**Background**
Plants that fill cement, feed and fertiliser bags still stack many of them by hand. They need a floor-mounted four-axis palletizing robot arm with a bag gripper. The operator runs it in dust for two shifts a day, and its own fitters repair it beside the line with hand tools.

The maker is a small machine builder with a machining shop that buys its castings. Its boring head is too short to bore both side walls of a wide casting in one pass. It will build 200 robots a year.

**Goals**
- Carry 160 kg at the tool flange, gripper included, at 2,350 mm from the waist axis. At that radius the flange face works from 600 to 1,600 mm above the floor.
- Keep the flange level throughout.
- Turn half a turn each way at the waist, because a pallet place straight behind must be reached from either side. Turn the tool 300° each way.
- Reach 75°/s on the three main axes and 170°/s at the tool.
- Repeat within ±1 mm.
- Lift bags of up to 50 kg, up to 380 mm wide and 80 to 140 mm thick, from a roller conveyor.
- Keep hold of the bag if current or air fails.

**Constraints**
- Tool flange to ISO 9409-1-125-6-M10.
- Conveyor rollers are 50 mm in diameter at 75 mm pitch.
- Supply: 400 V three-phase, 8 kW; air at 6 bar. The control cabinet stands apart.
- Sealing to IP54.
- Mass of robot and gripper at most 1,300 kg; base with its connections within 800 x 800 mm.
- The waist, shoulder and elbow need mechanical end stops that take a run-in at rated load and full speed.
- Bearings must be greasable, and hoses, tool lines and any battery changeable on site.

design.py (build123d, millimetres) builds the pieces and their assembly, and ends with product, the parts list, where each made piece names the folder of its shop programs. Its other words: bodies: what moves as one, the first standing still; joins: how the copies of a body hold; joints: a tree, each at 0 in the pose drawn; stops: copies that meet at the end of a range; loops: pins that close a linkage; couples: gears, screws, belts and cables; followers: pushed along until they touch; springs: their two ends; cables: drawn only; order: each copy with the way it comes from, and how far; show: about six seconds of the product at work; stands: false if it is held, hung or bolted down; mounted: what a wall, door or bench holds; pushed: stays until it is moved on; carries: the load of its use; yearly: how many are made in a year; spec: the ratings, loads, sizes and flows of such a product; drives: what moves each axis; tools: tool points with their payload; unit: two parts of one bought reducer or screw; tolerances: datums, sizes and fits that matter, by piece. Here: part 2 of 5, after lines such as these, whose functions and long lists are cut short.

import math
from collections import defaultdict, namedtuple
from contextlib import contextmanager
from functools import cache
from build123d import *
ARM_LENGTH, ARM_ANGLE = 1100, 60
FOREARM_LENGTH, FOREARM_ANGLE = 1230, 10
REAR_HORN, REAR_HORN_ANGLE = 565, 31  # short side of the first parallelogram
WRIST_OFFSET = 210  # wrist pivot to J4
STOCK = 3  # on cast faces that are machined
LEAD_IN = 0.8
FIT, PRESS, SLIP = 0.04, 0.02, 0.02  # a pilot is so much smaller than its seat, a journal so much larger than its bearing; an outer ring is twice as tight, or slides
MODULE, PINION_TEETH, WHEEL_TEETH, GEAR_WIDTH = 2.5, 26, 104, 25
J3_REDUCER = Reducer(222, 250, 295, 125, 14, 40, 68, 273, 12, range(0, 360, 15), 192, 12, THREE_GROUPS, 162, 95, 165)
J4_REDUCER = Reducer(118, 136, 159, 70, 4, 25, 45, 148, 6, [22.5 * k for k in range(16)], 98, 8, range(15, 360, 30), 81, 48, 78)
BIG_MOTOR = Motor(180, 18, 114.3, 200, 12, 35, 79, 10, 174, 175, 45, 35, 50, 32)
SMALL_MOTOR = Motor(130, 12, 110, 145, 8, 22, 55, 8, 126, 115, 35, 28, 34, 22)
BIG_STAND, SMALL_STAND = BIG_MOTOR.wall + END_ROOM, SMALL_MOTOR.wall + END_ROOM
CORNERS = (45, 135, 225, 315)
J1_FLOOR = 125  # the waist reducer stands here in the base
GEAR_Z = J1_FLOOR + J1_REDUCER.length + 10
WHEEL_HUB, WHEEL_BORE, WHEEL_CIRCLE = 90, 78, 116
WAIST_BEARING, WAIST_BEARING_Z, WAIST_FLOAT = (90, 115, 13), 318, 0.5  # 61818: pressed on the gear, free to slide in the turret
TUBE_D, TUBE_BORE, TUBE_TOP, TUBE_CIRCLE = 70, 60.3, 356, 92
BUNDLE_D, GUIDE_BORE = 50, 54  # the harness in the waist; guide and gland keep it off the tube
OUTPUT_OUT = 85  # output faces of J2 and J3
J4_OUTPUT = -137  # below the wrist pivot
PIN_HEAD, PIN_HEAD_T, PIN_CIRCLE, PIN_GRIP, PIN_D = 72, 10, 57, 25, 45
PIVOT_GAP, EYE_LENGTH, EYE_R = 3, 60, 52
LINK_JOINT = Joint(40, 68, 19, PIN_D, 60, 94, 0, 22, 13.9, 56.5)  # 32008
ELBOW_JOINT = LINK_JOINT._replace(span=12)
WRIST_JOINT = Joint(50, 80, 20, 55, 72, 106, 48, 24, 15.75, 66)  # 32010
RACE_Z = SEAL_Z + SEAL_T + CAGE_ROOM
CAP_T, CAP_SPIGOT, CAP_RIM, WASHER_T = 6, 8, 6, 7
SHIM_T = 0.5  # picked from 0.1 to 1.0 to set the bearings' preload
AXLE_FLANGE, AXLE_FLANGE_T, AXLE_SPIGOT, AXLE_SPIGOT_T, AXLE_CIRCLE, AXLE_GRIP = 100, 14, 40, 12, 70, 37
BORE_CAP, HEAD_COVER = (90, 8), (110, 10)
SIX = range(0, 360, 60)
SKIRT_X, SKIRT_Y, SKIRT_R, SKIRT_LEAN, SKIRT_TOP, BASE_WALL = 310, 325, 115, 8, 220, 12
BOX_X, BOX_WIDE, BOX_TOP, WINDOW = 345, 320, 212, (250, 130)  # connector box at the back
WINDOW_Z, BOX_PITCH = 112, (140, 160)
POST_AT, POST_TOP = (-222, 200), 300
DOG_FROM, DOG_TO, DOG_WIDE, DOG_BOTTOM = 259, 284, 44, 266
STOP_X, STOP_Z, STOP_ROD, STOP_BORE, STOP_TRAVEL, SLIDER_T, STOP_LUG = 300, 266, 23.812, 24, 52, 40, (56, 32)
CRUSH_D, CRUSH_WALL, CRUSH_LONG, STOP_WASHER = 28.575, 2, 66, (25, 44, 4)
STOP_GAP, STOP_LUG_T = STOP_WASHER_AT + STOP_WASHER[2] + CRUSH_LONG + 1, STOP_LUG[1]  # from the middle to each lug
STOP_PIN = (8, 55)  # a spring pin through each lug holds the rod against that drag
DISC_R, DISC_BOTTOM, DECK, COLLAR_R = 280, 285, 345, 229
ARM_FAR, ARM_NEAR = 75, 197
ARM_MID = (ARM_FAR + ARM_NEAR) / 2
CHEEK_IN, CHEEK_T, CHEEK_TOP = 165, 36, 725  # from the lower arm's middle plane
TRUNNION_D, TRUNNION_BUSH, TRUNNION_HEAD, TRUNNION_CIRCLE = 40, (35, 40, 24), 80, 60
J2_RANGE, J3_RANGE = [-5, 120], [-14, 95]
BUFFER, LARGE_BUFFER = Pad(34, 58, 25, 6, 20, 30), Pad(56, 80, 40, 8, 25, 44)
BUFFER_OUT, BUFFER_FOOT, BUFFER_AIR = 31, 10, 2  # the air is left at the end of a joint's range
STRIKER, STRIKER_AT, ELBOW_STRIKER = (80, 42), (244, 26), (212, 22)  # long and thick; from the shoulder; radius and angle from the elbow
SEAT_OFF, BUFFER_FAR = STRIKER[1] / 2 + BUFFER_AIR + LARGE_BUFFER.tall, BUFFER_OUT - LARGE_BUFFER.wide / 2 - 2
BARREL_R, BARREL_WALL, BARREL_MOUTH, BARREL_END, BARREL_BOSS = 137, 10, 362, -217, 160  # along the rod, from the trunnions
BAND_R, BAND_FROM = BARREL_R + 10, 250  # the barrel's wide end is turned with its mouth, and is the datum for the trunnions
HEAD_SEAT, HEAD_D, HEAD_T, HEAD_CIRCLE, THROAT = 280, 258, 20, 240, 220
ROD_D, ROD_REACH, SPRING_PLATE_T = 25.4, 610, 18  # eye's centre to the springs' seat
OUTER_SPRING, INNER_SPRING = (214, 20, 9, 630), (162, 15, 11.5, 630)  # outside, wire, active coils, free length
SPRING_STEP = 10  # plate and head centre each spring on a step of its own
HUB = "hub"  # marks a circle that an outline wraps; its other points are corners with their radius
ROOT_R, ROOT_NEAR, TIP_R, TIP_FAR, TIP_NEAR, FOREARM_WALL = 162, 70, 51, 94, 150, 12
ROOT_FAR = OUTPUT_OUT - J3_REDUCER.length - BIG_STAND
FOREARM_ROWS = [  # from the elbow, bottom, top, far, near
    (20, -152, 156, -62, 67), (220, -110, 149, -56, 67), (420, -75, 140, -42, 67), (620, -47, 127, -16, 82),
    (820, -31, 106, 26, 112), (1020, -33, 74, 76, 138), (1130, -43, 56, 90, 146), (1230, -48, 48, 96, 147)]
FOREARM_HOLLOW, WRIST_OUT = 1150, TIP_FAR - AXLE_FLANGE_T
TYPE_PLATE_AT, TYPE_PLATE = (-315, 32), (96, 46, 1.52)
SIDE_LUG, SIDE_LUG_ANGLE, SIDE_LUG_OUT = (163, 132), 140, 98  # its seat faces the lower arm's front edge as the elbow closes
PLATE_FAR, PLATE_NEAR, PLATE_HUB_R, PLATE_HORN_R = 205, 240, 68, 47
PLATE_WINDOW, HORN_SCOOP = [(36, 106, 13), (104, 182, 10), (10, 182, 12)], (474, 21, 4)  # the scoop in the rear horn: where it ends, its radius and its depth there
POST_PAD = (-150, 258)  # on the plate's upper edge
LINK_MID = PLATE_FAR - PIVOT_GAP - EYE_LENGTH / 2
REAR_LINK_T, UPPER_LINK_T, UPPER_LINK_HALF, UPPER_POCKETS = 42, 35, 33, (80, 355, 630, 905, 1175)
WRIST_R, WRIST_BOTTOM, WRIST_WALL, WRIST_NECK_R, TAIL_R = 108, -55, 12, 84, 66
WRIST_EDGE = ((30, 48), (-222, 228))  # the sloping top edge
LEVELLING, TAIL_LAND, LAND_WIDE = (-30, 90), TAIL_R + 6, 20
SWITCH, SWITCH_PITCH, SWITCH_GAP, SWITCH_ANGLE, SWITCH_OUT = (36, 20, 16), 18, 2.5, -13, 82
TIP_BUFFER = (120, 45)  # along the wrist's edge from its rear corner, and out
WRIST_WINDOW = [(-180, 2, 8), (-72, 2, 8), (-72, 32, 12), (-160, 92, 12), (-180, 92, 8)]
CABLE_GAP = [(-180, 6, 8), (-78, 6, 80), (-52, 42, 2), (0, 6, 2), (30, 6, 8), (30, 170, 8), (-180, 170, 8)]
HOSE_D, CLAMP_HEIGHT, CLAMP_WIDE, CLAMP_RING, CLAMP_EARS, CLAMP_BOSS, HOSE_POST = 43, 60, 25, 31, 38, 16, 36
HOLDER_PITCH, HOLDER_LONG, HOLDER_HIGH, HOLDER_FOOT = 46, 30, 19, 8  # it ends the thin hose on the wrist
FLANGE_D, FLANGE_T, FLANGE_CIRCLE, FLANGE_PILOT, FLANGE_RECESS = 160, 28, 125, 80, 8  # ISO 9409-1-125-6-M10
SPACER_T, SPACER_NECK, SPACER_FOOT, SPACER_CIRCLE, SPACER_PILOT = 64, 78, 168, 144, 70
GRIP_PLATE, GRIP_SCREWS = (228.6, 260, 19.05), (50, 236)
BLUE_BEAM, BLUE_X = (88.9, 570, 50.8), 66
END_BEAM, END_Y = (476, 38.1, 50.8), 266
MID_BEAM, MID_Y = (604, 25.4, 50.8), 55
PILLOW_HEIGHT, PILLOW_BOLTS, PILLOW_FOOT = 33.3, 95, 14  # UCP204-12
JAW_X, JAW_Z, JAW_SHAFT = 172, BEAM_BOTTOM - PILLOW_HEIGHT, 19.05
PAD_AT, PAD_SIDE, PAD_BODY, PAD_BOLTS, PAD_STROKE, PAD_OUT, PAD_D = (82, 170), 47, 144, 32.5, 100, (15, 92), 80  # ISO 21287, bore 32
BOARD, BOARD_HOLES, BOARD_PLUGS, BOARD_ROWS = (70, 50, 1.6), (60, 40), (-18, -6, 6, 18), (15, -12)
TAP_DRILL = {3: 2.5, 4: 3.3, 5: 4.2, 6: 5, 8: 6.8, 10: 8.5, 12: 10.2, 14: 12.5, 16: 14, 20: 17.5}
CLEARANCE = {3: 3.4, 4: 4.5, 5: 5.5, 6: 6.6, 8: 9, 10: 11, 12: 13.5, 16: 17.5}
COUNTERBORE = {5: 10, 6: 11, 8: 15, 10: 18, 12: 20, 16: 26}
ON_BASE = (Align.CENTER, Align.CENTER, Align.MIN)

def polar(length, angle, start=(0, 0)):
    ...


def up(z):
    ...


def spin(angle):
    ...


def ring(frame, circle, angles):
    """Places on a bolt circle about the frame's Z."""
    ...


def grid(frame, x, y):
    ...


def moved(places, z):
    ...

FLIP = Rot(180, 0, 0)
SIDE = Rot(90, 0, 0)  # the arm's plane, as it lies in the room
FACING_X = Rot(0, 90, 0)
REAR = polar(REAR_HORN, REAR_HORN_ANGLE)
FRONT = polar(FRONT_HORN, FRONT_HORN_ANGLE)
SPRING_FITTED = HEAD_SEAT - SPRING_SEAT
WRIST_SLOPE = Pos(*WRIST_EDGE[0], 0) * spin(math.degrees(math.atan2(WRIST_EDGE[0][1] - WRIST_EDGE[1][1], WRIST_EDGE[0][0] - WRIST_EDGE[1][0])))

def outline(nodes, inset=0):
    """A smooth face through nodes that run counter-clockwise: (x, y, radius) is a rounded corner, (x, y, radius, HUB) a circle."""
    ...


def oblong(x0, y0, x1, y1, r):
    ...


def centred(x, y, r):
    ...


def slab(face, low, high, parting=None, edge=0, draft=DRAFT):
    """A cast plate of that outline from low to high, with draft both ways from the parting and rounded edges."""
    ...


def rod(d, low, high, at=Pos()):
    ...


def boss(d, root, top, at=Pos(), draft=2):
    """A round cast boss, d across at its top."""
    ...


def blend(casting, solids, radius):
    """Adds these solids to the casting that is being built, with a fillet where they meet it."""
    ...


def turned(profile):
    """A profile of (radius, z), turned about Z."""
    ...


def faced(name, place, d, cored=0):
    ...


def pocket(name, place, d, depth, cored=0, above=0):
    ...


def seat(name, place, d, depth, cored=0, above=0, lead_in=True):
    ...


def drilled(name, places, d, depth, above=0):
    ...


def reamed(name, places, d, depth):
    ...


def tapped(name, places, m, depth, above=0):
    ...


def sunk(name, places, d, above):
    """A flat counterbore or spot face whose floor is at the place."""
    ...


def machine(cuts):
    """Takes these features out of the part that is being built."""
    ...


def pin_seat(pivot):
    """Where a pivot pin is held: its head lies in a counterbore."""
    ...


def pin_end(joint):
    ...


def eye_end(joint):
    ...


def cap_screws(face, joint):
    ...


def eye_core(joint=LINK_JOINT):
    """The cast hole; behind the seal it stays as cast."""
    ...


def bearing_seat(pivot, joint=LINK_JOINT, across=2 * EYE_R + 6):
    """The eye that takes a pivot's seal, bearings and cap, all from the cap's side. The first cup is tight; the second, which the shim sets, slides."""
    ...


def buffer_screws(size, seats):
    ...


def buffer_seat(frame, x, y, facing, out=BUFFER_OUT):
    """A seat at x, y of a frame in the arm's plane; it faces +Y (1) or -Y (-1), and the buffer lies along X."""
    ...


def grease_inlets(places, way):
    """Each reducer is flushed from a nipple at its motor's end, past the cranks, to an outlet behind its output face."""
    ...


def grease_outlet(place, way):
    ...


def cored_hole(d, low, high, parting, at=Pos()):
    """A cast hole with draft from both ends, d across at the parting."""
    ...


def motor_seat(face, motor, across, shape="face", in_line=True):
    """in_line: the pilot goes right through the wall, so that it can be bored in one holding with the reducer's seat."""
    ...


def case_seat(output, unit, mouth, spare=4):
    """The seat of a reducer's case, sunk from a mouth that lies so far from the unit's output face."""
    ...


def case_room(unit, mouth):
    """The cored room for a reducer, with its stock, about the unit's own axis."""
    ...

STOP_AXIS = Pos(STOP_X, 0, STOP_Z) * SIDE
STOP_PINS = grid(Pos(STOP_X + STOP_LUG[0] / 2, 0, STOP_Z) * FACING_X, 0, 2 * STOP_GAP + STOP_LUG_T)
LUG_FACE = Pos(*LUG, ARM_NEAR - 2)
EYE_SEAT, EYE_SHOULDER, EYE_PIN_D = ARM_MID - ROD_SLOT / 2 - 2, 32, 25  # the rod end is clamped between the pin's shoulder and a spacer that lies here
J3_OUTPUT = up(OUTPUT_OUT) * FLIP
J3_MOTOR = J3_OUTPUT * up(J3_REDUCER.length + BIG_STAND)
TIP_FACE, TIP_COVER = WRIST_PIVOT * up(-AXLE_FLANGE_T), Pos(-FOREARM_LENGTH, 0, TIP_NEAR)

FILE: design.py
AXLE_HEADS = ring(TIP_FACE * FLIP * up(AXLE_GRIP), AXLE_CIRCLE, range(0, 360, 45))
# Where the lower arm's striker stands at each end of the elbow's range. Gravity drops the forearm on the closed end, 212 from the axis: 11 kN at rest
ELBOW_CLOSED, ELBOW_OPEN = (spin(180 + ARM_ANGLE - FOREARM_ANGLE + ELBOW_STRIKER[1] + end) for end in J3_RANGE)
CLOSED_PAD, OPEN_PAD = buffer_seat(ELBOW_CLOSED, ELBOW_STRIKER[0], -SEAT_OFF, 1), buffer_seat(ELBOW_OPEN, ELBOW_STRIKER[0], SEAT_OFF, -1)
LUG_END = ELBOW_STRIKER[0] + LARGE_BUFFER.long / 2 + 5
TYPE_PAD = Pos(*TYPE_PLATE_AT, ROOT_NEAR + 1)
STOP_PAD = buffer_seat(spin(SIDE_LUG_ANGLE - 90), -SIDE_LUG[1], SIDE_LUG[0], -1, SIDE_LUG_OUT)
# The wrist's sloping edge, as the forearm's tip sees it when the levelling links are at their steep end
WRIST_FOLDED = Pos(-FOREARM_LENGTH, 0, 0) * spin(-FOREARM_ANGLE - LEVELLING[1]) * WRIST_SLOPE
TIP_SEAT = BUFFER_AIR / 2 + BUFFER.tall
TIP_PAD = buffer_seat(WRIST_FOLDED, -TIP_BUFFER[0], TIP_SEAT, -1, TIP_BUFFER[1])
SWITCH_PAD = Pos(-FOREARM_LENGTH, 0, SWITCH_OUT) * spin(SWITCH_ANGLE) * Pos(TAIL_LAND + SWITCH_GAP + SWITCH[0] / 2, 0, 0) * FLIP
SWITCH_SCREWS, SWITCH_WAY = grid(SWITCH_PAD, SWITCH_PITCH, 0), Pos(-1000, -11, 68) * FLIP  # its lead runs inside the forearm
FOREARM_CLAMP = Pos(-300, -20, -66) * FLIP * spin(45)
FOREARM_CLIPS = [Pos(-540, 30, -36) * FLIP, Pos(-900, 10, 35) * FLIP]
FOREARM_CORE_HOLES = ((-400, 70), (-720, 46))
ELBOW_INLET = J3_MOTOR * Pos(108, 0, 0)
FOREARM_TOOLING = [*grid(TYPE_PAD, 56, 0), Pos(178, 45, ROOT_NEAR - 6), Pos(68 - FOREARM_LENGTH, -4, TIP_NEAR)]  # two go through both walls under the type plate
FOREARM_CUTS = [
    *case_seat(J3_OUTPUT, J3_REDUCER, OUTPUT_OUT - ROOT_NEAR - 1), *motor_seat(J3_MOTOR, BIG_MOTOR, 2 * ROOT_R + 6),
    pocket("axle flange", TIP_FACE, AXLE_FLANGE + 6, 0, above=7), seat("axle spigot", TIP_FACE, AXLE_SPIGOT, AXLE_SPIGOT_T + 1),
    seat("end cover", TIP_COVER, BORE_CAP[0], TIP_NEAR - TIP_FAR - AXLE_GRIP, above=1), drilled("axle screws", AXLE_HEADS, CLEARANCE[10], AXLE_GRIP + 1),
    tapped("type plate screws", grid(TYPE_PAD, TYPE_PLATE[0] - 12, 0), 3, 7, 1), buffer_screws(BUFFER, [STOP_PAD, TIP_PAD]), buffer_screws(LARGE_BUFFER, [CLOSED_PAD, OPEN_PAD]),
    tapped("switch screws", SWITCH_SCREWS, 4, 11, 1), drilled("switch lead", [SWITCH_WAY], 14, FOREARM_WALL + 6, 3),
    tapped("hose clamp", [FOREARM_CLAMP], 8, 18, 1), tapped("hose clips", FOREARM_CLIPS, 6, 12, 1),
    tapped("mastering fixture", grid(Pos(62 - FOREARM_LENGTH, -4, TIP_NEAR - 4), 0, 44), 5, 10, 2),
    *grease_inlets([ELBOW_INLET], 24), drilled("tooling holes", FOREARM_TOOLING + [place * up(-124) * FLIP for place in FOREARM_TOOLING[:2]], 8, 66, 1)]


def forearm_loft(rows, wall=0):
    """Box sections with round corners; the sides lean in from the middle line for draft."""
    sections = []
    for along, bottom, top, far, near in rows:
        bottom, top, far, near, lean, r = bottom + wall, top - wall, far + wall, near - wall, math.tan(math.radians(1.2)), 9 if not wall else 5
        half = [(bottom, far - bottom * lean), (0, far), (top, far + top * lean), (top, near - top * lean), (0, near), (bottom, near + bottom * lean)]
        sections.append((Plane.YZ.offset(-along) * outline([(y, z, 60 if y == 0 else r) for y, z in half])).outer_wire())
    return Solid.make_loft(sections)


@cache
def forearm_skin():
    with BuildPart() as arm:
        add(forearm_loft(FOREARM_ROWS))
        blend(arm, slab(Face(Wire.make_circle(ROOT_R)), ROOT_FAR - STOCK, ROOT_NEAR, edge=2, draft=0), 5)
        add(Pos(-FOREARM_LENGTH, 0, 0) * slab(Face(Wire.make_circle(TIP_R)), TIP_FAR - STOCK, TIP_NEAR, edge=2.5, draft=0))
        add(block(LARGE_BUFFER.wide + 22, LARGE_BUFFER.long + 12, 0, SEAT_OFF + 20, CLOSED_PAD), mode=Mode.SUBTRACT)
        add(ELBOW_OPEN * slab(outline([(110, SEAT_OFF, 5), (LUG_END, SEAT_OFF, 4), (LUG_END, SEAT_OFF + 30, 12), (80, SEAT_OFF + 75, 5)]), BUFFER_FAR - 2, ROOT_NEAR - 6, edge=3, draft=0))
        add(ELBOW_CLOSED * slab(outline([(150, -SEAT_OFF - 36, 5), (LUG_END, -SEAT_OFF - 28, 14), (LUG_END, -SEAT_OFF, 4), (150, -SEAT_OFF, 4)]), BUFFER_FAR - 2, ROOT_NEAR - 8, edge=2, draft=0))
        blend(arm, TYPE_PAD * slab(outline(oblong(-55, -30, 55, 30, 7)), -9, 0, -9, 2), 2)
        blend(arm, spin(SIDE_LUG_ANGLE) * Pos(*SIDE_LUG, 0) * slab(outline(oblong(0, -32, 28, 32, 4)), ROOT_NEAR - 8, SIDE_LUG_OUT + BUFFER.wide / 2 + 3, ROOT_NEAR - 8, 2, 0), 3)
        add(WRIST_FOLDED * Pos(-TIP_BUFFER[0], TIP_SEAT, 0) * slab(outline(oblong(-32, 0, 32, 30, 4)), TIP_BUFFER[1] - BUFFER.wide / 2 - 2, TIP_FAR + 2, edge=2, draft=0))
        add(SWITCH_PAD * slab(centred(SWITCH[0], SWITCH[1] + 2, 4), -14, 0, -14, 1.5))
        for pad in (boss(40, -20, 0, FOREARM_CLAMP), *[boss(24, -17, 0, clip) for clip in FOREARM_CLIPS]):
            blend(arm, pad, 4)
    return arm.part


@cache
def forearm_rooms():
    """The hollow beam with two prints on the far side, and the reducer's room."""
    with BuildPart() as hollow:
        add(forearm_loft(FOREARM_ROWS, FOREARM_WALL))
        Box(2 * FOREARM_HOLLOW, 400, 400, mode=Mode.INTERSECT)
        add(rod(2 * ROOT_R + 6, -200, 200), mode=Mode.SUBTRACT)
        add(ELBOW_CLOSED * slab(outline(oblong(130, -SEAT_OFF - 40, LUG_END, 0, 8)), BUFFER_FAR - 20, ROOT_NEAR + 10, draft=0), mode=Mode.SUBTRACT)  # solid behind the buffer's seat
        add([rod(d, -110, 45, Pos(x, 40, 0)) for x, d in FOREARM_CORE_HOLES])
    return [hollow.part, J3_OUTPUT * case_room(J3_REDUCER, OUTPUT_OUT - ROOT_NEAR)]


def make_forearm():
    with BuildPart() as arm:
        add(forearm_skin())
        add(forearm_rooms(), mode=Mode.SUBTRACT)
        machine(FOREARM_CUTS)
    return arm.part


# ================================================================ elbow plate and levelling links
PLATE_PIVOTS = [Pos(*at, PLATE_FAR) * FLIP for at in (REAR, FRONT)]
PLATE_HUB_TOP = ARM_NEAR + eye_end(ELBOW_JOINT)
POST_FACE = Pos(*POST_PAD, (PLATE_FAR + PLATE_NEAR) / 2) * Rot(-90, 0, 0)
PLATE_TOOLING = [Pos(*at, PLATE_NEAR) for at in ((45, 98), (420, 252), (-225, 211))]  # their pads lie level with the hub
PLATE_CUTS = [drilled("tooling holes", PLATE_TOOLING, 8, PLATE_NEAR - ARM_NEAR, 1), *bearing_seat(up(ARM_NEAR), ELBOW_JOINT, 2 * PLATE_HUB_R), *[cut for pivot in PLATE_PIVOTS for cut in pin_seat(pivot)],
              sunk("post seat", [POST_FACE * up(-2)], 41, 4), tapped("hose post", [POST_FACE * up(-2)], 8, 22)]


@cache
def elbow_plate_skin():
    mid = (PLATE_FAR + PLATE_NEAR) / 2
    edge = [(0, 0, PLATE_HUB_R, HUB), (205, 105, 700), (415, 214, 200), (*REAR, PLATE_HORN_R, HUB), (250, 222, 520), (-20, 216, 600), (-205, 250, 80), (*FRONT, PLATE_HORN_R, HUB), (-160, 108, 500)]
    with BuildPart() as plate:
        add(slab(outline(edge), PLATE_FAR, PLATE_NEAR, edge=5))
        blend(plate, boss(2 * PLATE_HUB_R - 14, mid, PLATE_HUB_TOP + STOCK, draft=3), 8)
        add([boss(2 * PLATE_HUB_R - 14, mid, ARM_NEAR + PIVOT_GAP, draft=3), *[boss(18, mid, ARM_NEAR + PIVOT_GAP, hole * up(-PLATE_NEAR), 8) for hole in PLATE_TOOLING]])
        blend(plate, Pos(*POST_PAD, 0) * slab(outline(oblong(-24, -40, 24, 0, 5)), PLATE_FAR + 2, PLATE_NEAR - 2, edge=2), 6)
        add([slab(outline(PLATE_WINDOW, -0.7), *sorted((end, mid)), end, draft=2) for end in (PLATE_FAR - 1, PLATE_NEAR + 1)] + cored_hole(eye_core(), ARM_NEAR, PLATE_HUB_TOP + STOCK, mid), mode=Mode.SUBTRACT)
        end, r, deep = HORN_SCOOP
        add(spin(REAR_HORN_ANGLE) * Pos(end, 0, PLATE_NEAR) * Rot(0, 2, 0) * slab(outline([(-130, 0, r + 6, HUB), (-r, 0, r, HUB)]), -deep, 3, 3, 2, 10), mode=Mode.SUBTRACT)
        for nodes in ([(95, 80, 10), (325, 216, 8), (105, 192, 14)], [(-8, 82, 10), (-8, 192, 14), (-205, 214, 8)]):  # lightening pockets
            add(slab(outline(nodes), PLATE_FAR - 1, PLATE_FAR + 17, PLATE_FAR - 1, 3, 4), mode=Mode.SUBTRACT)
    return plate.part


def make_elbow_plate():
    with BuildPart() as plate:
        add(elbow_plate_skin())
        machine(PLATE_CUTS)
    return plate.part


def link_eye(x):
    near, far = LINK_MID + EYE_LENGTH / 2, LINK_MID - EYE_LENGTH / 2 - STOCK
    return Pos(x, 0, 0) * slab(Face(Wire.make_circle(EYE_R)), far, near, LINK_MID, 2.5)


def eye_hole(x):
    return cored_hole(eye_core(), LINK_MID - EYE_LENGTH / 2 - STOCK, LINK_MID + EYE_LENGTH / 2, LINK_MID, Pos(x, 0, 0))


def link_pockets(faces, thick, depth):
    """Drafted pockets on both sides of a link."""
    near, far = LINK_MID + thick / 2, LINK_MID - thick / 2
    return [s for face in faces for s in (slab(face, near - depth, near + 1, near + 1, 3, 8), slab(face, far - 1, far + depth, far - 1, 3, 8))]


REAR_TOOLING = [Pos(ARM_LENGTH / 2 + side * x, y, LINK_MID + REAR_LINK_T / 2) for x, y in ((415, -27), (45, -100)) for side in (1, -1)]  # in the ends of the pockets
REAR_LINK_CUTS = [drilled("tooling holes", REAR_TOOLING, 8, REAR_LINK_T), *[cut for x in (0, ARM_LENGTH) for cut in bearing_seat(Pos(x, 0, PLATE_FAR) * FLIP)]]


@cache
def rear_link_skin():
    n = ARM_LENGTH
    edge = [(0, 0, EYE_R - 4, HUB), (80, -44, 90), (n / 2, -187, 1200), (n - 80, -44, 90), (n, 0, EYE_R - 4, HUB), (n - 85, 21, 90), (n / 2, -120, 1130), (85, 21, 90)]
    with BuildSketch() as slots:
        for path in (((135, -27), (320, -80), (505, -100)), ((n - 135, -27), (n - 320, -80), (n - 505, -100))):
            SlotArc(Edge.make_three_point_arc(*path), 36)
    with BuildPart() as link:
        add(slab(outline(edge), LINK_MID - REAR_LINK_T / 2, LINK_MID + REAR_LINK_T / 2, edge=4))
        blend(link, [link_eye(0), link_eye(n)], 8)
        add(link_pockets(slots.faces(), REAR_LINK_T, 12) + eye_hole(0) + eye_hole(n), mode=Mode.SUBTRACT)
    return link.part


def make_rear_link():
    with BuildPart() as link:
        add(rear_link_skin())
        machine(REAR_LINK_CUTS)
    return link.part


HORN_OUT = LINK_MID - UPPER_LINK_T / 2
HORN_PIVOT = Pos(-FOREARM_LENGTH, 0, HORN_OUT) * FLIP
UPPER_TOOLING = [Pos(-x, 0, HORN_OUT + UPPER_LINK_T) for x in (UPPER_POCKETS[0] + 26, UPPER_POCKETS[2] - 26, UPPER_POCKETS[-1] - 26)]
UPPER_LINK_CUTS = [drilled("tooling holes", UPPER_TOOLING, 8, UPPER_LINK_T), *bearing_seat(up(PLATE_FAR) * FLIP), *pin_seat(HORN_PIVOT)]


@cache
def upper_link_skin():
    n, h = FOREARM_LENGTH, UPPER_LINK_HALF
    edge = [(-n, 0, PLATE_HORN_R, HUB), (110 - n, -h, 200), (-90, -h, 100), (0, 0, EYE_R - 6, HUB), (-90, h, 100), (110 - n, h, 200)]
    slots = [outline([(-b + 26, 0, 19, HUB), (-a - 26, 0, 19, HUB)]) for a, b in zip(UPPER_POCKETS, UPPER_POCKETS[1:])]
    with BuildPart() as link:
        add(slab(outline(edge), HORN_OUT, HORN_OUT + UPPER_LINK_T, edge=4))
        blend(link, link_eye(0), 8)
        add(link_pockets(slots, UPPER_LINK_T, 10) + eye_hole(0), mode=Mode.SUBTRACT)
    return link.part


def make_upper_link():
    with BuildPart() as link:
        add(upper_link_skin())
        machine(UPPER_LINK_CUTS)
    return link.part


# ================================================================ wrist housing: upright, about the wrist pivot
J4_ON_WRIST = Pos(-WRIST_OFFSET, 0, J4_OUTPUT)
J4_MOTOR = J4_ON_WRIST * up(J4_REDUCER.length + SMALL_STAND)
WRIST_FLOOR = J4_OUTPUT + J4_REDUCER.length + SMALL_STAND
TAIL_EYE = SIDE * up(WRIST_OUT) * FLIP
HORN_EYE = SIDE * Pos(*FRONT, HORN_OUT) * FLIP
WRIST_EYES = ((TAIL_EYE, WRIST_JOINT, TAIL_R), (HORN_EYE, LINK_JOINT, EYE_R))
WRIST_INLET = J4_ON_WRIST * spin(56) * Pos(WRIST_NECK_R + 4, 0, J4_REDUCER.length - 2) * FACING_X
WRIST_PLUGS = [Pos(-WRIST_OFFSET, 0, -20) * spin(-74) * Pos(WRIST_R + 2, along, 0) * FACING_X for along in (8, 85)]  # threads for the mastering fixture
TOOL_PLUG = Pos(-WRIST_OFFSET, 0, WRIST_BOTTOM) * spin(160) * Pos(97, 0, 0) * FLIP
WRIST_DRAINS = [Pos(*at, WRIST_BOTTOM) * FLIP for at in ((-105, 30), (-105, -35), (-302, 0))]
WRIST_TOOLING = [Pos(*at) * SIDE for at in ((-95, -84, 86), (-215, -131, 190), (-WRIST_OFFSET, -WRIST_R, 60))]  # through the near wall
HOLDER_PAD = Pos(-WRIST_OFFSET, 0, -24) * spin(70.5) * Pos(WRIST_R + 9, -45, 0) * FACING_X * spin(20)  # on the far wall; the hose runs through it along Y
HOLDER_SCREWS = grid(HOLDER_PAD, HOLDER_PITCH, 0)
WRIST_CUTS = [
    *case_seat(J4_ON_WRIST, J4_REDUCER, J4_REDUCER.flange_to, 22), *motor_seat(J4_MOTOR, SMALL_MOTOR, 146, "square"),
    *[cut for eye, joint, _ in WRIST_EYES for cut in bearing_seat(eye, joint, joint.cap + 4)],
    *grease_inlets([WRIST_INLET], 15), tapped("tool line block", grid(TOOL_PLUG, 0, 30), 5, 11, 1), tapped("hose holder", HOLDER_SCREWS, 6, 14, 1),
    tapped("plugs", WRIST_PLUGS, 8, 17, 1), drilled("drains", WRIST_DRAINS, 7, WRIST_FLOOR + STOCK - WRIST_BOTTOM + 1, 1), drilled("tooling holes", WRIST_TOOLING, 7, 32, 2)]


def wrist_body(wall):
    """The pot round the J4 motor, which narrows to the tail and leans toward the horn."""
    levels = ((WRIST_FLOOR + STOCK if wall else WRIST_BOTTOM - 20, 0, 0, wall), (112, 0, 0, wall), (262, -38, -42, 3 * wall))
    plan = [(-WRIST_OFFSET, 0, WRIST_R, HUB), (20, -7, 38, HUB)]
    return Solid.make_loft([(Pos(x, y, z) * outline(plan, inset)).outer_wire() for z, x, y, inset in levels], ruled=True)


@cache
def wrist_skin():
    side = [(-340, WRIST_BOTTOM, 2), (-20, WRIST_BOTTOM, 10), (*WRIST_EDGE[0], 10), (*WRIST_EDGE[1], 60), (-290, 262, 10), (-340, 240, 10), (-340, 212, 4), (-286, 156, 14), (-340, 92, 4)]
    rim = [(130, -100, 2), (130, 16, 2), (-66, 163, 30), (-88, 200, 20), (-88, 300, 2), (-150, 300, 2), (-150, -100, 2)]
    with BuildPart() as wrist:
        add(wrist_body(0))
        extrude(SIDE * outline(side), 200, both=True, mode=Mode.INTERSECT)
        extrude(Plane.YZ * outline(rim), 400, both=True, mode=Mode.INTERSECT)
        blend(wrist, boss(2 * WRIST_NECK_R, WRIST_BOTTOM + 2 - J4_OUTPUT, J4_REDUCER.flange_to - STOCK, J4_ON_WRIST, 1), 3)
        add([rod(joint.cap + 6, eye_end(joint) + STOCK - 1, 300, eye) for eye, joint, _ in WRIST_EYES], mode=Mode.SUBTRACT)
        add([boss(18, -7, 0, place, 10) for place in (WRIST_INLET, *WRIST_PLUGS)])
        for eye, joint, r in WRIST_EYES:
            add(eye * slab(Face(Wire.make_circle(r)), PIVOT_GAP, eye_end(joint) + STOCK, edge=2.5))
        first, last = (FOREARM_ANGLE + SWITCH_ANGLE + end for end in (LEVELLING[0] - 1, LEVELLING[1] + 1))
        add(SIDE * up(WRIST_OUT - PIVOT_GAP - 1 - LAND_WIDE) * spin(first) * Solid.make_cylinder(TAIL_LAND, LAND_WIDE, angle=last - first))
        add(HOLDER_PAD * slab(centred(HOLDER_PITCH + 12, HOLDER_LONG - 6, 10), -18, 0, -18, 2))
    return wrist.part


@cache
def wrist_rooms():
    with BuildPart() as pot:
        add(wrist_body(WRIST_WALL))
        extrude(SIDE * outline(WRIST_WINDOW), 200)
        extrude(SIDE * outline(CABLE_GAP), -200)
        add([rod(2 * TAIL_R + 4, -300, 300, TAIL_EYE), rod(2 * EYE_R + 4, -20, eye_end(LINK_JOINT) + STOCK, HORN_EYE)], mode=Mode.SUBTRACT)
        rib = [(-36, 10, 3), (-36, -14, 6), (2, -14, 12), (46, -50, 4), (75, -30, 4), (75, 10, 3)]  # from the tail up to where the forearm's buffer lands
        add(SIDE * WRIST_SLOPE * Pos(-TIP_BUFFER[0], 0, 0) * slab(outline(rib), TIP_BUFFER[1] - BUFFER.wide / 2 - 2, WRIST_R, draft=0), mode=Mode.SUBTRACT)
    eyes = [rod(eye_core(joint), 0, eye_end(joint) + STOCK + 1, eye) for eye, joint, _ in WRIST_EYES]
    return [pot.part, *eyes, J4_ON_WRIST * case_room(J4_REDUCER, J4_REDUCER.flange_to)]


def make_wrist_housing():
    with BuildPart() as wrist:
        add(wrist_skin())
        add(wrist_rooms(), mode=Mode.SUBTRACT)
        machine(WRIST_CUTS)
    return wrist.part


# ================================================================ balancer barrel: Z runs along the rod toward its eye, X through the trunnions
BARREL_BOSSES = [FACING_X * side * up(BARREL_BOSS) for side in (Pos(), FLIP)]
BARREL_BACK = up(BARREL_END) * FLIP
BARREL_LIFT = up(228) * SIDE * up(BARREL_R + 13)  # on top
BARREL_CUTS = [
    *[cut for face in BARREL_BOSSES for cut in (faced("trunnion boss", face, 90), seat("bush", face, TRUNNION_BUSH[1], TRUNNION_BUSH[2] + 2))],
    tapped("head screws", ring(up(HEAD_SEAT), HEAD_CIRCLE, range(0, 360, 30)), 10, 24), tapped("cover screws", ring(BARREL_BACK, 150, CORNERS), 6, 9, 1), tapped("lifting thread", [BARREL_LIFT], 12, 21, 1)]


@cache
def barrel_skin():
    with BuildPart() as barrel:
        add(turned([(0, BARREL_END), (BARREL_R, BARREL_END), (BARREL_R, 190), (BAND_R + STOCK, BAND_FROM + 18), (BAND_R + STOCK, BARREL_MOUTH + STOCK), (0, BARREL_MOUTH + STOCK)]))
        fillet(barrel.edges().filter_by(GeomType.CIRCLE).sort_by(Axis.Z)[0], 16)
        blend(barrel, [boss(78, -45, STOCK, face, 4) for face in BARREL_BOSSES], 8)
        add(boss(32, -14, 0, BARREL_LIFT, 10))
    return barrel.part


@cache
def barrel_room():
    r, mouth = BARREL_R - BARREL_WALL, HEAD_D / 2 - STOCK
    return turned([(0, BARREL_END - 50), (60, BARREL_END - 50), (60, BARREL_END + 16), (r - 8, BARREL_END + 16), (r, BARREL_END + 24), (r, HEAD_SEAT - 70), (THROAT / 2, HEAD_SEAT - 37), (THROAT / 2, HEAD_SEAT + STOCK),
                   (mouth, HEAD_SEAT + STOCK), (mouth, BARREL_MOUTH + 70), (0, BARREL_MOUTH + 70)])


BARREL_BORE = [(HEAD_D / 2 + 6, BARREL_MOUTH), (HEAD_D / 2 + 4, BARREL_MOUTH - 2), (HEAD_D / 2 + 4, HEAD_SEAT + HEAD_T + 6), (HEAD_D / 2, HEAD_SEAT + HEAD_T), (HEAD_D / 2, HEAD_SEAT), (THROAT / 2 - 2, HEAD_SEAT)]


def make_balancer_barrel():
    with BuildPart() as barrel:
        add(barrel_skin())
        add(barrel_room(), mode=Mode.SUBTRACT)
        add(turned([(0, BARREL_MOUTH + 10), (BAND_R + 10, BARREL_MOUTH + 10), (BAND_R + 10, BAND_FROM - 1), (BAND_R, BAND_FROM - 1), (BAND_R, BARREL_MOUTH), *BARREL_BORE, (0, HEAD_SEAT)]), mode=Mode.SUBTRACT)
        machine(BARREL_CUTS)
    return barrel.part


# ================================================================ turned pieces: a profile of (radius, z), counter-clockwise, and their holes
def broken(profile, size=LEAD_IN):
    """The profile with a chamfer on each outside square corner."""
    out = []
    for a, b, c in zip(profile[-1:] + profile[:-1], profile, profile[1:] + profile[:1]):
        before, after = math.dist(a, b), math.dist(b, c)
        turn = ((b[0] - a[0]) * (c[1] - b[1]) - (b[1] - a[1]) * (c[0] - b[0])) / before / after
        if b[0] > 0 and turn > 0.99 and min(before, after) > 2.2 * size:
            out += [tuple(p + (q - p) * size / n for p, q in zip(b, end)) for end, n in ((a, before), (c, after))]
        else:
            out.append(b)
    return out


def steps(start, *outside, bore=0, edge=LEAD_IN):
    """A stepped round piece from z = start: each step is (diameter, the z where it ends)."""
    profile, z = [(bore / 2, start)], start
    for d, end in outside:
        profile, z = profile + [(d / 2, z), (d / 2, end)], end
    return broken(profile + [(bore / 2, z)], edge)


def revolved(profile, cuts=()):
    with BuildPart() as piece:
        with BuildSketch(Plane.XZ):
            Polygon(*profile, align=None)
        revolve(axis=Axis.Z)
        machine(cuts)
    return piece.part


def screw_holes(name, heads, m, through, sunk_by=0):
    """Clearance holes under these screw heads, counterbored if the heads are sunk."""
    return [sunk(name + ", heads", heads, COUNTERBORE[m], sunk_by + 0.5)] * bool(sunk_by) + [drilled(name, heads, CLEARANCE[m], through + 1)]


def pin_profile(joint):
    """The shoulder under the first cone is only just broken, so that it keeps its land."""
    held = [(AXLE_SPIGOT - FIT, -AXLE_FLANGE_T), (AXLE_FLANGE, 0)] if joint is WRIST_JOINT else [(PIN_HEAD, -PIN_GRIP)]
    start = -AXLE_FLANGE_T - AXLE_SPIGOT_T if joint is WRIST_JOINT else -PIN_GRIP - PIN_HEAD_T
    return steps(start, *held, (joint.land - FIT, RACE_Z), (joint.bore + PRESS, pin_end(joint) - 0.5), edge=0.3)


def end_screw(joint):
    return tapped("end screw", [up(pin_end(joint) - 0.5)], 10, 22)


PIN_HEADS = ring(FLIP * up(PIN_GRIP + 3.5), PIN_CIRCLE, SIX)
AXLE_CUTS = [tapped("flange screws", ring(FLIP * up(AXLE_FLANGE_T), AXLE_CIRCLE, range(0, 360, 45)), 10, AXLE_FLANGE_T + 3), end_screw(WRIST_JOINT)]


def pin_cuts(joint):
    return [*screw_holes("head screws", PIN_HEADS, 6, 3.5, 6.5), tapped("puller thread", [FLIP * up(PIN_GRIP + PIN_HEAD_T)], 8, 12), end_screw(joint)]


def make_link_pin():
    return revolved(pin_profile(LINK_JOINT), pin_cuts(LINK_JOINT))


def make_elbow_pin():
    return revolved(pin_profile(ELBOW_JOINT), pin_cuts(ELBOW_JOINT))


def make_wrist_pin():
    return revolved(pin_profile(WRIST_JOINT), AXLE_CUTS)


def spacer_profile(joint):
    return steps(0, (joint.bore + 9, joint.span), bore=joint.bore + 0.2)


def make_elbow_spacer():
    return revolved(spacer_profile(ELBOW_JOINT))


def make_wrist_spacer():
    return revolved(spacer_profile(WRIST_JOINT))


def washer_profile(joint):
    """Countersunk for ISO 10642 M10."""
    r = joint.bore / 2 + 3
    return broken([(5.5, 0), (r, 0), (r, WASHER_T), (11.3, WASHER_T), (5.5, WASHER_T - 5.8)], 0.5)


def cap_profile(joint):
    """Its spigot bears on the shim, outside the cage."""
    inside, outside, foot = joint.abutment / 2 + 0.5, joint.outer / 2 - FIT, SHIM_T - CAP_SPIGOT
    return broken([(0, 0), (inside, 0), (inside, foot), (outside, foot), (outside, 0), (joint.cap / 2, 0), (joint.cap / 2, CAP_T), (0, CAP_T)], 0.5)


def cap_cuts(joint):
    return [*screw_holes("cap screws", cap_screws(up(CAP_T), joint), 6, CAP_T), tapped("grease nipple", [up(CAP_T)], 6, CAP_T + 2)]


def make_end_washer():
    return revolved(washer_profile(LINK_JOINT))


def make_large_end_washer():
    return revolved(washer_profile(WRIST_JOINT))


def make_pivot_cap():
    return revolved(cap_profile(LINK_JOINT), cap_cuts(LINK_JOINT))


def make_large_pivot_cap():
    return revolved(cap_profile(WRIST_JOINT), cap_cuts(WRIST_JOINT))


CABLE_TUBE = steps(-8, (TUBE_D - FIT, 0), (110, 8), (TUBE_D, TUBE_TOP - J1_FLOOR), bore=TUBE_BORE)
TUBE_HEADS = ring(up(8), TUBE_CIRCLE, CORNERS)
TUBE_CUTS = screw_holes("flange screws", TUBE_HEADS, 6, 8)


def make_cable_tube():
    return revolved(CABLE_TUBE, TUBE_CUTS)


# It is pressed into the base from below, and the harness bends over its flared mouth
HARNESS_GUIDE = broken([(GUIDE_BORE / 2, -24), (TUBE_D / 2 + 0.045, -24), (TUBE_D / 2 + 0.045, 0), (42, 0), (42, 8), (GUIDE_BORE / 2 + 11, 8), (GUIDE_BORE / 2 + 3, 1), (GUIDE_BORE / 2, -8)])


def make_harness_guide():
    return revolved(HARNESS_GUIDE)


BACKLASH = 0.15
BEARING_STEP = WAIST_BEARING_Z - GEAR_Z
WHEEL_BLANK = steps(-5, (WHEEL_HUB - FIT, 0), (MODULE * (WHEEL_TEETH + 2), GEAR_WIDTH), (WHEEL_HUB + 6, BEARING_STEP), (WHEEL_HUB + PRESS, BEARING_STEP + WAIST_BEARING[2]), bore=WHEEL_BORE)

WHEEL_HEADS = ring(up(GEAR_WIDTH - 9), WHEEL_CIRCLE, SIX)
WHEEL_CUTS = screw_holes("screws", WHEEL_HEADS, 8, GEAR_WIDTH - 9, 9)
PINION_WIDTH, PINION_LENGTH, KEY_RISE = GEAR_WIDTH + 2, BIG_MOTOR.shaft_length - 2, 3.3
PINION_BLANK = steps(0, (MODULE * (PINION_TEETH + 2), PINION_WIDTH), (52, PINION_LENGTH), bore=BIG_MOTOR.shaft)


def gear_outline(teeth):
    """Involute teeth at 20 degrees, one of them on +X, drawn a little past the tip circle."""
    pitch, alpha = MODULE * teeth / 2, math.radians(20)
    base, root, tip = pitch * math.cos(alpha), pitch - 1.25 * MODULE, pitch + 1.1 * MODULE

    def flank(r, side, k):
        a = math.acos(min(base / r, 1))
        half = (math.pi * MODULE / 2 - BACKLASH) / (2 * pitch) + math.tan(alpha) - alpha - math.tan(a) + a
        return polar(r, 360 * k / teeth + side * math.degrees(half))

    edges = []
    for k in range(teeth):
        rise, fall = ([flank(r, side, k) for r in (root, pitch, tip)] for side in (-1, 1))
        edges += [Edge.make_three_point_arc(*rise), Edge.make_line(rise[2], fall[2]), Edge.make_three_point_arc(*fall[::-1]), Edge.make_line(fall[0], flank(root, -1, k + 1))]
    return Face(Wire(edges))


def make_centre_gear():
    with BuildPart() as gear:
        add(turned(WHEEL_BLANK))
        extrude(up(-6) * gear_outline(WHEEL_TEETH), 60, mode=Mode.INTERSECT)
        machine(WHEEL_CUTS)
    return gear.part


def keyway(motor, low, high, play=0):
    return Pos(0, -(motor.key + play) / 2, low) * Solid.make_box(motor.shaft / 2 + KEY_RISE - (0 if play else 0.3), motor.key + play, high - low)


def make_pinion():
    with BuildPart() as gear:
        add(turned(PINION_BLANK))
        extrude(up(-1) * spin(180 / PINION_TEETH) * gear_outline(PINION_TEETH), PINION_LENGTH + 2, mode=Mode.INTERSECT)
        add(keyway(BIG_MOTOR, -1, PINION_LENGTH + 1, 0.02), mode=Mode.SUBTRACT)  # DIN 6885, 10 wide
    return gear.part


FLANGED_PIN_T = 9
BUSH_PRESS = 0.05  # a bronze bush is so much over its seat, and its bore closes by as much when it is pressed in
TRUNNION_REACH = CHEEK_IN + CHEEK_T - BARREL_BOSS
TRUNNION_END = 1 - TRUNNION_REACH - TRUNNION_BUSH[2]
TRUNNION_PIN = steps(TRUNNION_END, (TRUNNION_BUSH[0] - BUSH_PRESS - 0.05, 0.3 - TRUNNION_REACH), (TRUNNION_D - FIT, 0), (TRUNNION_HEAD, FLANGED_PIN_T))
EYE_RING = 31  # the width of the rod end's inner ring
EYE_PIN_GAP = 0.3  # under the pin's head, so that its screws (6 N m, with thread locker) always clamp that ring
EYE_PIN_HEAD = LUG_FACE * up(EYE_PIN_GAP)
EYE_STEP = ARM_MID + EYE_RING / 2 - EYE_PIN_HEAD.position.Z
ROD_EYE_PIN = steps(EYE_SEAT - 18 - EYE_PIN_HEAD.position.Z, (EYE_PIN_D - SLIP, EYE_STEP), (EYE_SHOULDER - FIT, 0), (TRUNNION_HEAD, FLANGED_PIN_T))
EYE_SPACER = steps(0, (EYE_SHOULDER - 0.2, ARM_MID - EYE_RING / 2 - EYE_SEAT), bore=EYE_PIN_D + 0.2, edge=0.3)
FLANGED_PIN_HEADS = ring(up(2.5), TRUNNION_CIRCLE, SIX)
FLANGED_PIN_HOLES = screw_holes("head screws", FLANGED_PIN_HEADS, 6, 2.5, 6.5)
ROD_PIN_CENTRE = [tapped("puller thread", [up(FLANGED_PIN_T)], 8, 12)]
TRUNNION_CENTRE = [tapped("grease nipple", [up(FLANGED_PIN_T)], 6, 11), drilled("grease way", [up(TRUNNION_END) * FLIP], 8, FLANGED_PIN_T - TRUNNION_END - 13)]
TRUNNION_SLEEVE = steps(-TRUNNION_BUSH[2], (TRUNNION_BUSH[1] + BUSH_PRESS, 0), bore=TRUNNION_BUSH[0])
GUIDE_D, GUIDE_FROM, GUIDE_TO, GUIDE_GROOVE, WIPER = 38, -70, HEAD_T + 6, (4, -2), (35, 6)
GUIDE_FIT = ROD_D + BUSH_PRESS + 0.08  # 0.03 of the play goes to the chrome
ROD_GUIDE = steps(GUIDE_FROM, (GUIDE_D + BUSH_PRESS, GUIDE_TO), bore=GUIDE_FIT)
GROOVE_FLOORS = (GUIDE_D - 3, ROD_D + 2.6)  # grease goes round the guide, through a cross hole, and round the rod
GUIDE_CUTS = [drilled("grease hole", [Pos(GUIDE_D / 2, 0, sum(GUIDE_GROOVE) / 2) * FACING_X], 4, 8)]
PILOTS = [outer / 2 - wire - 1 for outer, wire, *_ in (OUTER_SPRING, INNER_SPRING)]
SPRING_SEATS = [(PILOTS[0], 0), (PILOTS[0], SPRING_STEP), (PILOTS[1], SPRING_STEP), (PILOTS[1], 2 * SPRING_STEP)]
HEAD_TOP, HEAD_BOSS = GUIDE_TO + WIPER[1], 38
BALANCER_HEAD = broken([(GUIDE_D / 2, -2 * SPRING_STEP), *[(r, -z) for r, z in SPRING_SEATS[::-1]], (HEAD_D / 2 - 0.05, 0), (HEAD_D / 2 - 0.05, HEAD_T), (HEAD_BOSS + HEAD_TOP - HEAD_T, HEAD_T), (HEAD_BOSS, HEAD_TOP),
                        (WIPER[0] / 2, HEAD_TOP), (WIPER[0] / 2, GUIDE_TO), (GUIDE_D / 2, GUIDE_TO)])
HEAD_HEADS = ring(up(HEAD_T), HEAD_CIRCLE, range(0, 360, 30))
HEAD_NIPPLE = spin(-90) * Pos(HEAD_BOSS + (HEAD_TOP - HEAD_T) / 2, 0, (HEAD_TOP + HEAD_T) / 2) * Rot(0, 45, 0)
HEAD_CUTS = screw_holes("head screws", HEAD_HEADS, 10, HEAD_T)
HEAD_GREASE = grease_inlets([HEAD_NIPPLE], 28)
NUT_SEAT, NUT_TALL = -6, 24  # the rod's locking nut is sunk in the plate
SPRING_PLATE = broken([(10.1, NUT_SEAT), (24, NUT_SEAT), (24, -SPRING_PLATE_T), (THROAT / 2 - 2, -SPRING_PLATE_T), (THROAT / 2 - 2, 0), *SPRING_SEATS, (10.1, 2 * SPRING_STEP)])
ROD_TIP = ROD_REACH - 58
ROD_THREADS = ((20, 1.5, NUT_SEAT - NUT_TALL - 3, NUT_SEAT + 6), (24, 2, ROD_TIP, ROD_TIP - 54))  # diameter, pitch, from its end to
BALANCER_ROD = steps(ROD_THREADS[0][2], (20, 2 * SPRING_STEP), (ROD_D, ROD_TIP - 60), (24, ROD_TIP))


def make_trunnion_pin():
    return revolved(TRUNNION_PIN, FLANGED_PIN_HOLES + TRUNNION_CENTRE)


def make_rod_eye_pin():
    return revolved(ROD_EYE_PIN, FLANGED_PIN_HOLES + ROD_PIN_CENTRE)


def make_rod_eye_spacer():
    return revolved(EYE_SPACER)


def make_trunnion_bush():
    return revolved(TRUNNION_SLEEVE)


def make_rod_guide():
    (high, low), (outer, inner) = GUIDE_GROOVE, GROOVE_FLOORS
    with BuildPart() as guide:
        add(turned(ROD_GUIDE))
        add([turned([(outer / 2, low), (GUIDE_D, low), (GUIDE_D, high), (outer / 2, high)]), rod(inner, low, high)], mode=Mode.SUBTRACT)
        machine(GUIDE_CUTS)
    return guide.part


def make_balancer_head():
    return revolved(BALANCER_HEAD, HEAD_CUTS + HEAD_GREASE)


def make_spring_plate():
    return revolved(SPRING_PLATE)


def make_balancer_rod():
    return revolved(BALANCER_ROD)


INNER_FITTED = SPRING_FITTED - 2 * SPRING_STEP


def coil(length, outer, wire, *_):
    with BuildPart() as spring:
        Cylinder(outer / 2, length, align=ON_BASE)
        Cylinder(outer / 2 - wire, length, align=ON_BASE, mode=Mode.SUBTRACT)
    return spring.part


def make_outer_spring():
    return coil(SPRING_FITTED, *OUTER_SPRING)


def make_inner_spring():
    return coil(INNER_FITTED, *INNER_SPRING)


GAUGE_HEIGHT = POST_TOP - 10 - SKIRT_TOP - 20
GAUGE_POST = steps(0, (24, GAUGE_HEIGHT), bore=CLEARANCE[10])
HOSE_PILLAR = steps(0, (40, HOSE_POST), bore=CLEARANCE[8])


def make_gauge_post():
    return revolved(GAUGE_POST)


def make_hose_post():
    return revolved(HOSE_PILLAR)


# The flange and the spacer hang from z = 0, their upper face.
FLANGE_SUMP = (70, 11)
FLANGE_OUTLET = spin(90) * Pos(FLANGE_D / 2 - 0.4, 0, -7) * FACING_X
FLANGE_GREASE = grease_outlet(FLANGE_OUTLET, (FLANGE_D - FLANGE_SUMP[0]) / 2 + 2)
TOOL_FLANGE = broken([(0, FLANGE_RECESS - FLANGE_T), (FLANGE_PILOT / 2, FLANGE_RECESS - FLANGE_T), (FLANGE_PILOT / 2, -FLANGE_T), (FLANGE_D / 2, -FLANGE_T), (FLANGE_D / 2, 3), (J4_REDUCER.shaft / 2, 3), (J4_REDUCER.shaft / 2, 0),
                      (FLANGE_SUMP[0] / 2, 0), (FLANGE_SUMP[0] / 2, -FLANGE_SUMP[1]), (0, -FLANGE_SUMP[1])])
FLANGE_HEADS = ring(FLIP * up(FLANGE_T - 10), J4_REDUCER.out_circle, J4_REDUCER.out_angles)
FLANGE_DOWEL = ring(FLIP * up(FLANGE_T), FLANGE_CIRCLE, [30])
FLANGE_PIN_SUNK = 11  # the pilot centres the spacer, and a diamond pin clocks it
FLANGE_CUTS = [*screw_holes("reducer screws", FLANGE_HEADS, 8, FLANGE_T - 10, 10), tapped("tool screws", ring(FLIP * up(FLANGE_T), FLANGE_CIRCLE, SIX), 10, 19), reamed("dowel", FLANGE_DOWEL, 10, 12)]
SPACER_LIP, SPACER_GRIP = 24, 14  # the screw heads are sunk, so that the lines that wind round the neck meet no edge
TOOL_SPACER = steps(-SPACER_T - 4, (SPACER_PILOT - FIT, -SPACER_T), (SPACER_FOOT, 12 - SPACER_T), (SPACER_NECK, -SPACER_LIP), (FLANGE_D, 0), (FLANGE_PILOT - FIT, 5), bore=50)
SPACER_HEADS, SPACER_DOWEL = ring(FLIP * up(SPACER_GRIP), FLANGE_CIRCLE, SIX), ring(Pos(), FLANGE_CIRCLE, [-30])
SPACER_CUTS = [drilled("flange screws", ring(Pos(), FLANGE_CIRCLE, SIX), CLEARANCE[10], SPACER_GRIP + 1), sunk("screw heads", SPACER_HEADS, COUNTERBORE[10], SPACER_T - SPACER_GRIP + 0.5),
               tapped("gripper screws", ring(FLIP * up(SPACER_T), SPACER_CIRCLE, range(30, 360, 60)), 10, 15), reamed("dowel", SPACER_DOWEL, 10, SPACER_LIP + 1)]
PRESS_PAD = broken([(4.5, -12), (7.5, -12), (7.5, -22), (PAD_D / 2, -22), (PAD_D / 2, -14), (14, -14), (14, 0), (4.5, 0)])


def make_tool_flange():
    return revolved(TOOL_FLANGE, FLANGE_CUTS + FLANGE_GREASE)


def make_tool_spacer():
    return revolved(TOOL_SPACER, SPACER_CUTS)


def make_press_pad():
    return revolved(PRESS_PAD)


# ================================================================ milled and cut pieces: an outline, a thickness and holes
def extruded(face, thick, cuts=()):
    with BuildPart() as piece:
        extrude(face, thick, dir=(0, 0, 1))
        machine(cuts)
    return piece.part


def sawn(size, cuts):
    """A length of flat bar that hangs from z = 0."""
    with BuildPart() as bar:
        Box(*size, align=(Align.CENTER, Align.CENTER, Align.MAX))
        machine(cuts)
    return bar.part


# A hose clamp's halves are drawn lying down: the hose runs along Z, the foot stands on y = 0.
UPRIGHT = Rot(90, 0, 0) * up(-CLAMP_WIDE / 2)
ACROSS = up(CLAMP_WIDE / 2) * Rot(-90, 0, 0)
CLAMP_HEADS = grid(ACROSS * up(CLAMP_HEIGHT + 10), 2 * CLAMP_EARS, 0)
CLAMP_SCREW = ACROSS * up(14)
FOOT_CUTS = [*screw_holes("stem screw", [CLAMP_SCREW], 8, 14, 26), tapped("cap screws", grid(ACROSS * up(CLAMP_HEIGHT), 2 * CLAMP_EARS, 0), 5, 14)]
CLAMP_CAP_CUTS = screw_holes("screws", CLAMP_HEADS, 5, 10)


def clamp_half(nodes):
    with BuildSketch() as half:
        add(outline(nodes))
        with Locations((0, CLAMP_HEIGHT)):
            Circle(HOSE_D / 2 - 0.2, mode=Mode.SUBTRACT)
    return half.face()


def clamp_foot_outline():
    h, ear = CLAMP_HEIGHT, CLAMP_EARS + 6
    right = [(17, 0, 1), (17, h - 30, 9), (28, h - 12, 5), (ear, h - 11, 2), (ear, h, 1)]
    return clamp_half(right + [(-x, y, r) for x, y, r in right[::-1]])


def clamp_cap_outline():
    h, ear = CLAMP_HEIGHT, CLAMP_EARS + 6
    right = [(ear, h, 1), (ear, h + 10, 1), (29, h + 10, 4.2)]
    return clamp_half([*right, (0, h, CLAMP_RING - 2, HUB), *[(-x, y, r) for x, y, r in right[::-1]]])


def make_clamp_foot():
    return extruded(clamp_foot_outline(), CLAMP_WIDE, FOOT_CUTS)


def make_clamp_cap():
    return extruded(clamp_cap_outline(), CLAMP_WIDE, CLAMP_CAP_CUTS)


LINE_BLOCK_T, LINE_HOLES = 38, {"air": (22, 28), "tool": (20, 52)}  # each line has a coupling here, so that the coil below is changed on its own
LINE_BLOCK_HEADS, LINE_COUPLINGS = grid(up(22), 0, 30), [Pos(*at, LINE_BLOCK_T) for at in LINE_HOLES.values()]
LINE_BLOCK_CUTS = [*screw_holes("screws", LINE_BLOCK_HEADS, 5, 22, LINE_BLOCK_T - 22),
                   tapped("couplings", LINE_COUPLINGS, 14, 15), drilled("ways for the lines", LINE_COUPLINGS, TAP_DRILL[14], LINE_BLOCK_T + 1)]


def line_block_outline():
    return outline([(-9, -23, 5), (40, -23, 5), (40, 66, 10), (0, 66, 10), (-9, 23, 30)])


def make_line_block():
    return extruded(line_block_outline(), LINE_BLOCK_T, LINE_BLOCK_CUTS)


# The stop's slider is drawn about its rod, X toward the back; its foot keeps it upright on the connector box.
SLIDER_CUTS = [reamed("rod", [up(SLIDER_T)], STOP_BORE, SLIDER_T + 1)]


def slider_outline():
    foot, tip, high, hub = BOX_TOP + 1 - STOP_Z, DOG_FROM - STOP_X, DISC_BOTTOM - 4 - STOP_Z, STOP_BORE / 2 + 10
    return outline([(-hub, foot, 2), (hub, foot, 2), (hub, hub, 14), (-8, hub, 8), (-17, high, 9), (tip, high, 2), (tip, -14, 4), (-hub, -32, 12)])


def make_stop_slider():
    return extruded(slider_outline(), SLIDER_T, SLIDER_CUTS)


STOP_ROD_LONG = 2 * (STOP_GAP + STOP_LUG_T)
STOP_ROD_PROFILE = steps(-STOP_ROD_LONG / 2, (STOP_ROD, STOP_ROD_LONG / 2))
STOP_ROD_CUTS = [drilled("pins", [STOP_AXIS.inverse() * place for place in moved(STOP_PINS, (STOP_ROD - STOP_LUG[0]) / 2)], STOP_PIN[0], STOP_ROD + 1)]


def make_stop_rod():
    return revolved(STOP_ROD_PROFILE, STOP_ROD_CUTS)


def make_crush_sleeve():
    with BuildPart() as sleeve:
        with BuildSketch():
            Circle(CRUSH_D / 2)
            Circle(CRUSH_D / 2 - CRUSH_WALL, mode=Mode.SUBTRACT)
        extrude(amount=CRUSH_LONG / 2, both=True)
    return sleeve.part


SHEET, PANEL_T, GASKET_T, GASKET_SET = 3.04, 4.76, 2, 1.6
SOCKETS = {"Power socket": ((-88, 0), 42), "Signal socket": ((-28, 28), 28), "Air coupling": ((-28, -32), 18), "Grease drain": ((14, -32), 18), "Battery holder": ((62, -36), 34)}  # place on the plate and barrel
BOARD_AT, EARTH_AT, STANDOFF = (62, 28), (-88, 48), 10


def socket_screws(at, d):
    return grid(Pos(*at, PANEL_T), d + 2, d + 2)


PLATE_TAPS = [tapped("sockets", [p for at, d in SOCKETS.values() for p in socket_screws(at, d)], 4, PANEL_T + 2),
              tapped("board", grid(Pos(*BOARD_AT, PANEL_T), *BOARD_HOLES), 3, PANEL_T + 2), tapped("earth screw", [Pos(*EARTH_AT, PANEL_T)], 5, PANEL_T + 2)]


def panel_outline():
    with BuildSketch() as panel:
        RectangleRounded(BOX_WIDE - 20, 180, 10)
        with GridLocations(*BOX_PITCH, 3, 2):
            Circle(CLEARANCE[6] / 2, mode=Mode.SUBTRACT)
    return panel.face()


def plate_gasket_outline():
    with BuildSketch() as gasket:
        add(panel_outline())
        RectangleRounded(*WINDOW, 15, mode=Mode.SUBTRACT)
    return gasket.face()


def connector_plate_outline():
    with BuildSketch() as plate:
        add(panel_outline())
        for at, d in SOCKETS.values():
            with Locations(at):
                Circle(d / 2 + 0.5, mode=Mode.SUBTRACT)
    return plate.face()


def barrel_cover_outline():
    with BuildSketch() as cover:
        Circle(86)
        with PolarLocations(75, 4, 45):
            Circle(CLEARANCE[6] / 2, mode=Mode.SUBTRACT)
        Circle(3, mode=Mode.SUBTRACT)  # breather
    return cover.face()


def type_plate_outline():
    with BuildSketch() as plate:
        RectangleRounded(*TYPE_PLATE[:2], 3)
        with GridLocations(TYPE_PLATE[0] - 12, 0, 2, 1):
            Circle(CLEARANCE[3] / 2, mode=Mode.SUBTRACT)
    return plate.face()


def make_connector_plate():
    return extruded(connector_plate_outline(), PANEL_T, PLATE_TAPS)


def make_plate_gasket():
    return extruded(plate_gasket_outline(), GASKET_T)


def make_barrel_cover():
    return extruded(barrel_cover_outline(), SHEET)


def make_type_plate():
    return extruded(type_plate_outline(), TYPE_PLATE[2])


def make_battery_board():
    with BuildPart() as board:
        Box(*BOARD, align=ON_BASE)
        with GridLocations(*BOARD_HOLES, 2, 2):
            Hole(1.6)
    return board.part


# ---------------------------------------------------------------- gripper
GRIP_T = GRIP_PLATE[2]
GRIP_HEADS = ring(FLIP * up(-11), SPACER_CIRCLE, range(30, 360, 60))
GRIP_BEAM_SCREWS = [place for side in (1, -1) for place in grid(Pos(side * BLUE_X, 0, GRIP_T - 8.5), *GRIP_SCREWS)]
GRIP_CUTS = [seat("spacer pilot", up(GRIP_T), SPACER_PILOT, 5), *screw_holes("spacer screws", GRIP_HEADS, 10, GRIP_T - 11, 11), *screw_holes("beam screws", GRIP_BEAM_SCREWS, 8, GRIP_T - 8.5, 8.5)]
BLUE_HEADS = grid(up(-20), 50, 2 * END_Y) + grid(up(-20), 50, 2 * MID_Y)
BLUE_PAD_HEADS = grid(Pos(PAD_AT[0] - BLUE_X, PAD_AT[1], -30), PAD_BOLTS, PAD_BOLTS)
LINE_CLIP_SCREW = Pos(26, 229, 0) * spin(90)  # both beams have the hole
BLUE_CUTS = [tapped("plate screws", grid(Pos(), *GRIP_SCREWS), 8, 22), tapped("line clip", [LINE_CLIP_SCREW], 6, 12), *screw_holes("cross beam screws", BLUE_HEADS, 8, BLUE_BEAM[2] - 20, 20), *screw_holes("pad cylinder screws", BLUE_PAD_HEADS, 6, BLUE_BEAM[2] - 30, 30)]
BEAM_TAPS = tapped("blue beam screws", [place for side in (1, -1) for place in grid(Pos(side * BLUE_X, 0, 0), 50, 0)], 8, 22)
PILLOW_TAPS = tapped("bearing screws", [place for side in (1, -1) for place in grid(Pos(side * JAW_X, 0, -END_BEAM[2]) * FLIP, PILLOW_BOLTS, 0)], 10, 24)
GUIDE_SCREWS = [place for side in (1, -1) for place in grid(Pos(side * JAW_X, END_BEAM[1] / 2, -END_BEAM[2] / 2) * Rot(-90, 0, 0), 50, 0)]  # over each jaw's pivot; they plug the threads for side guides
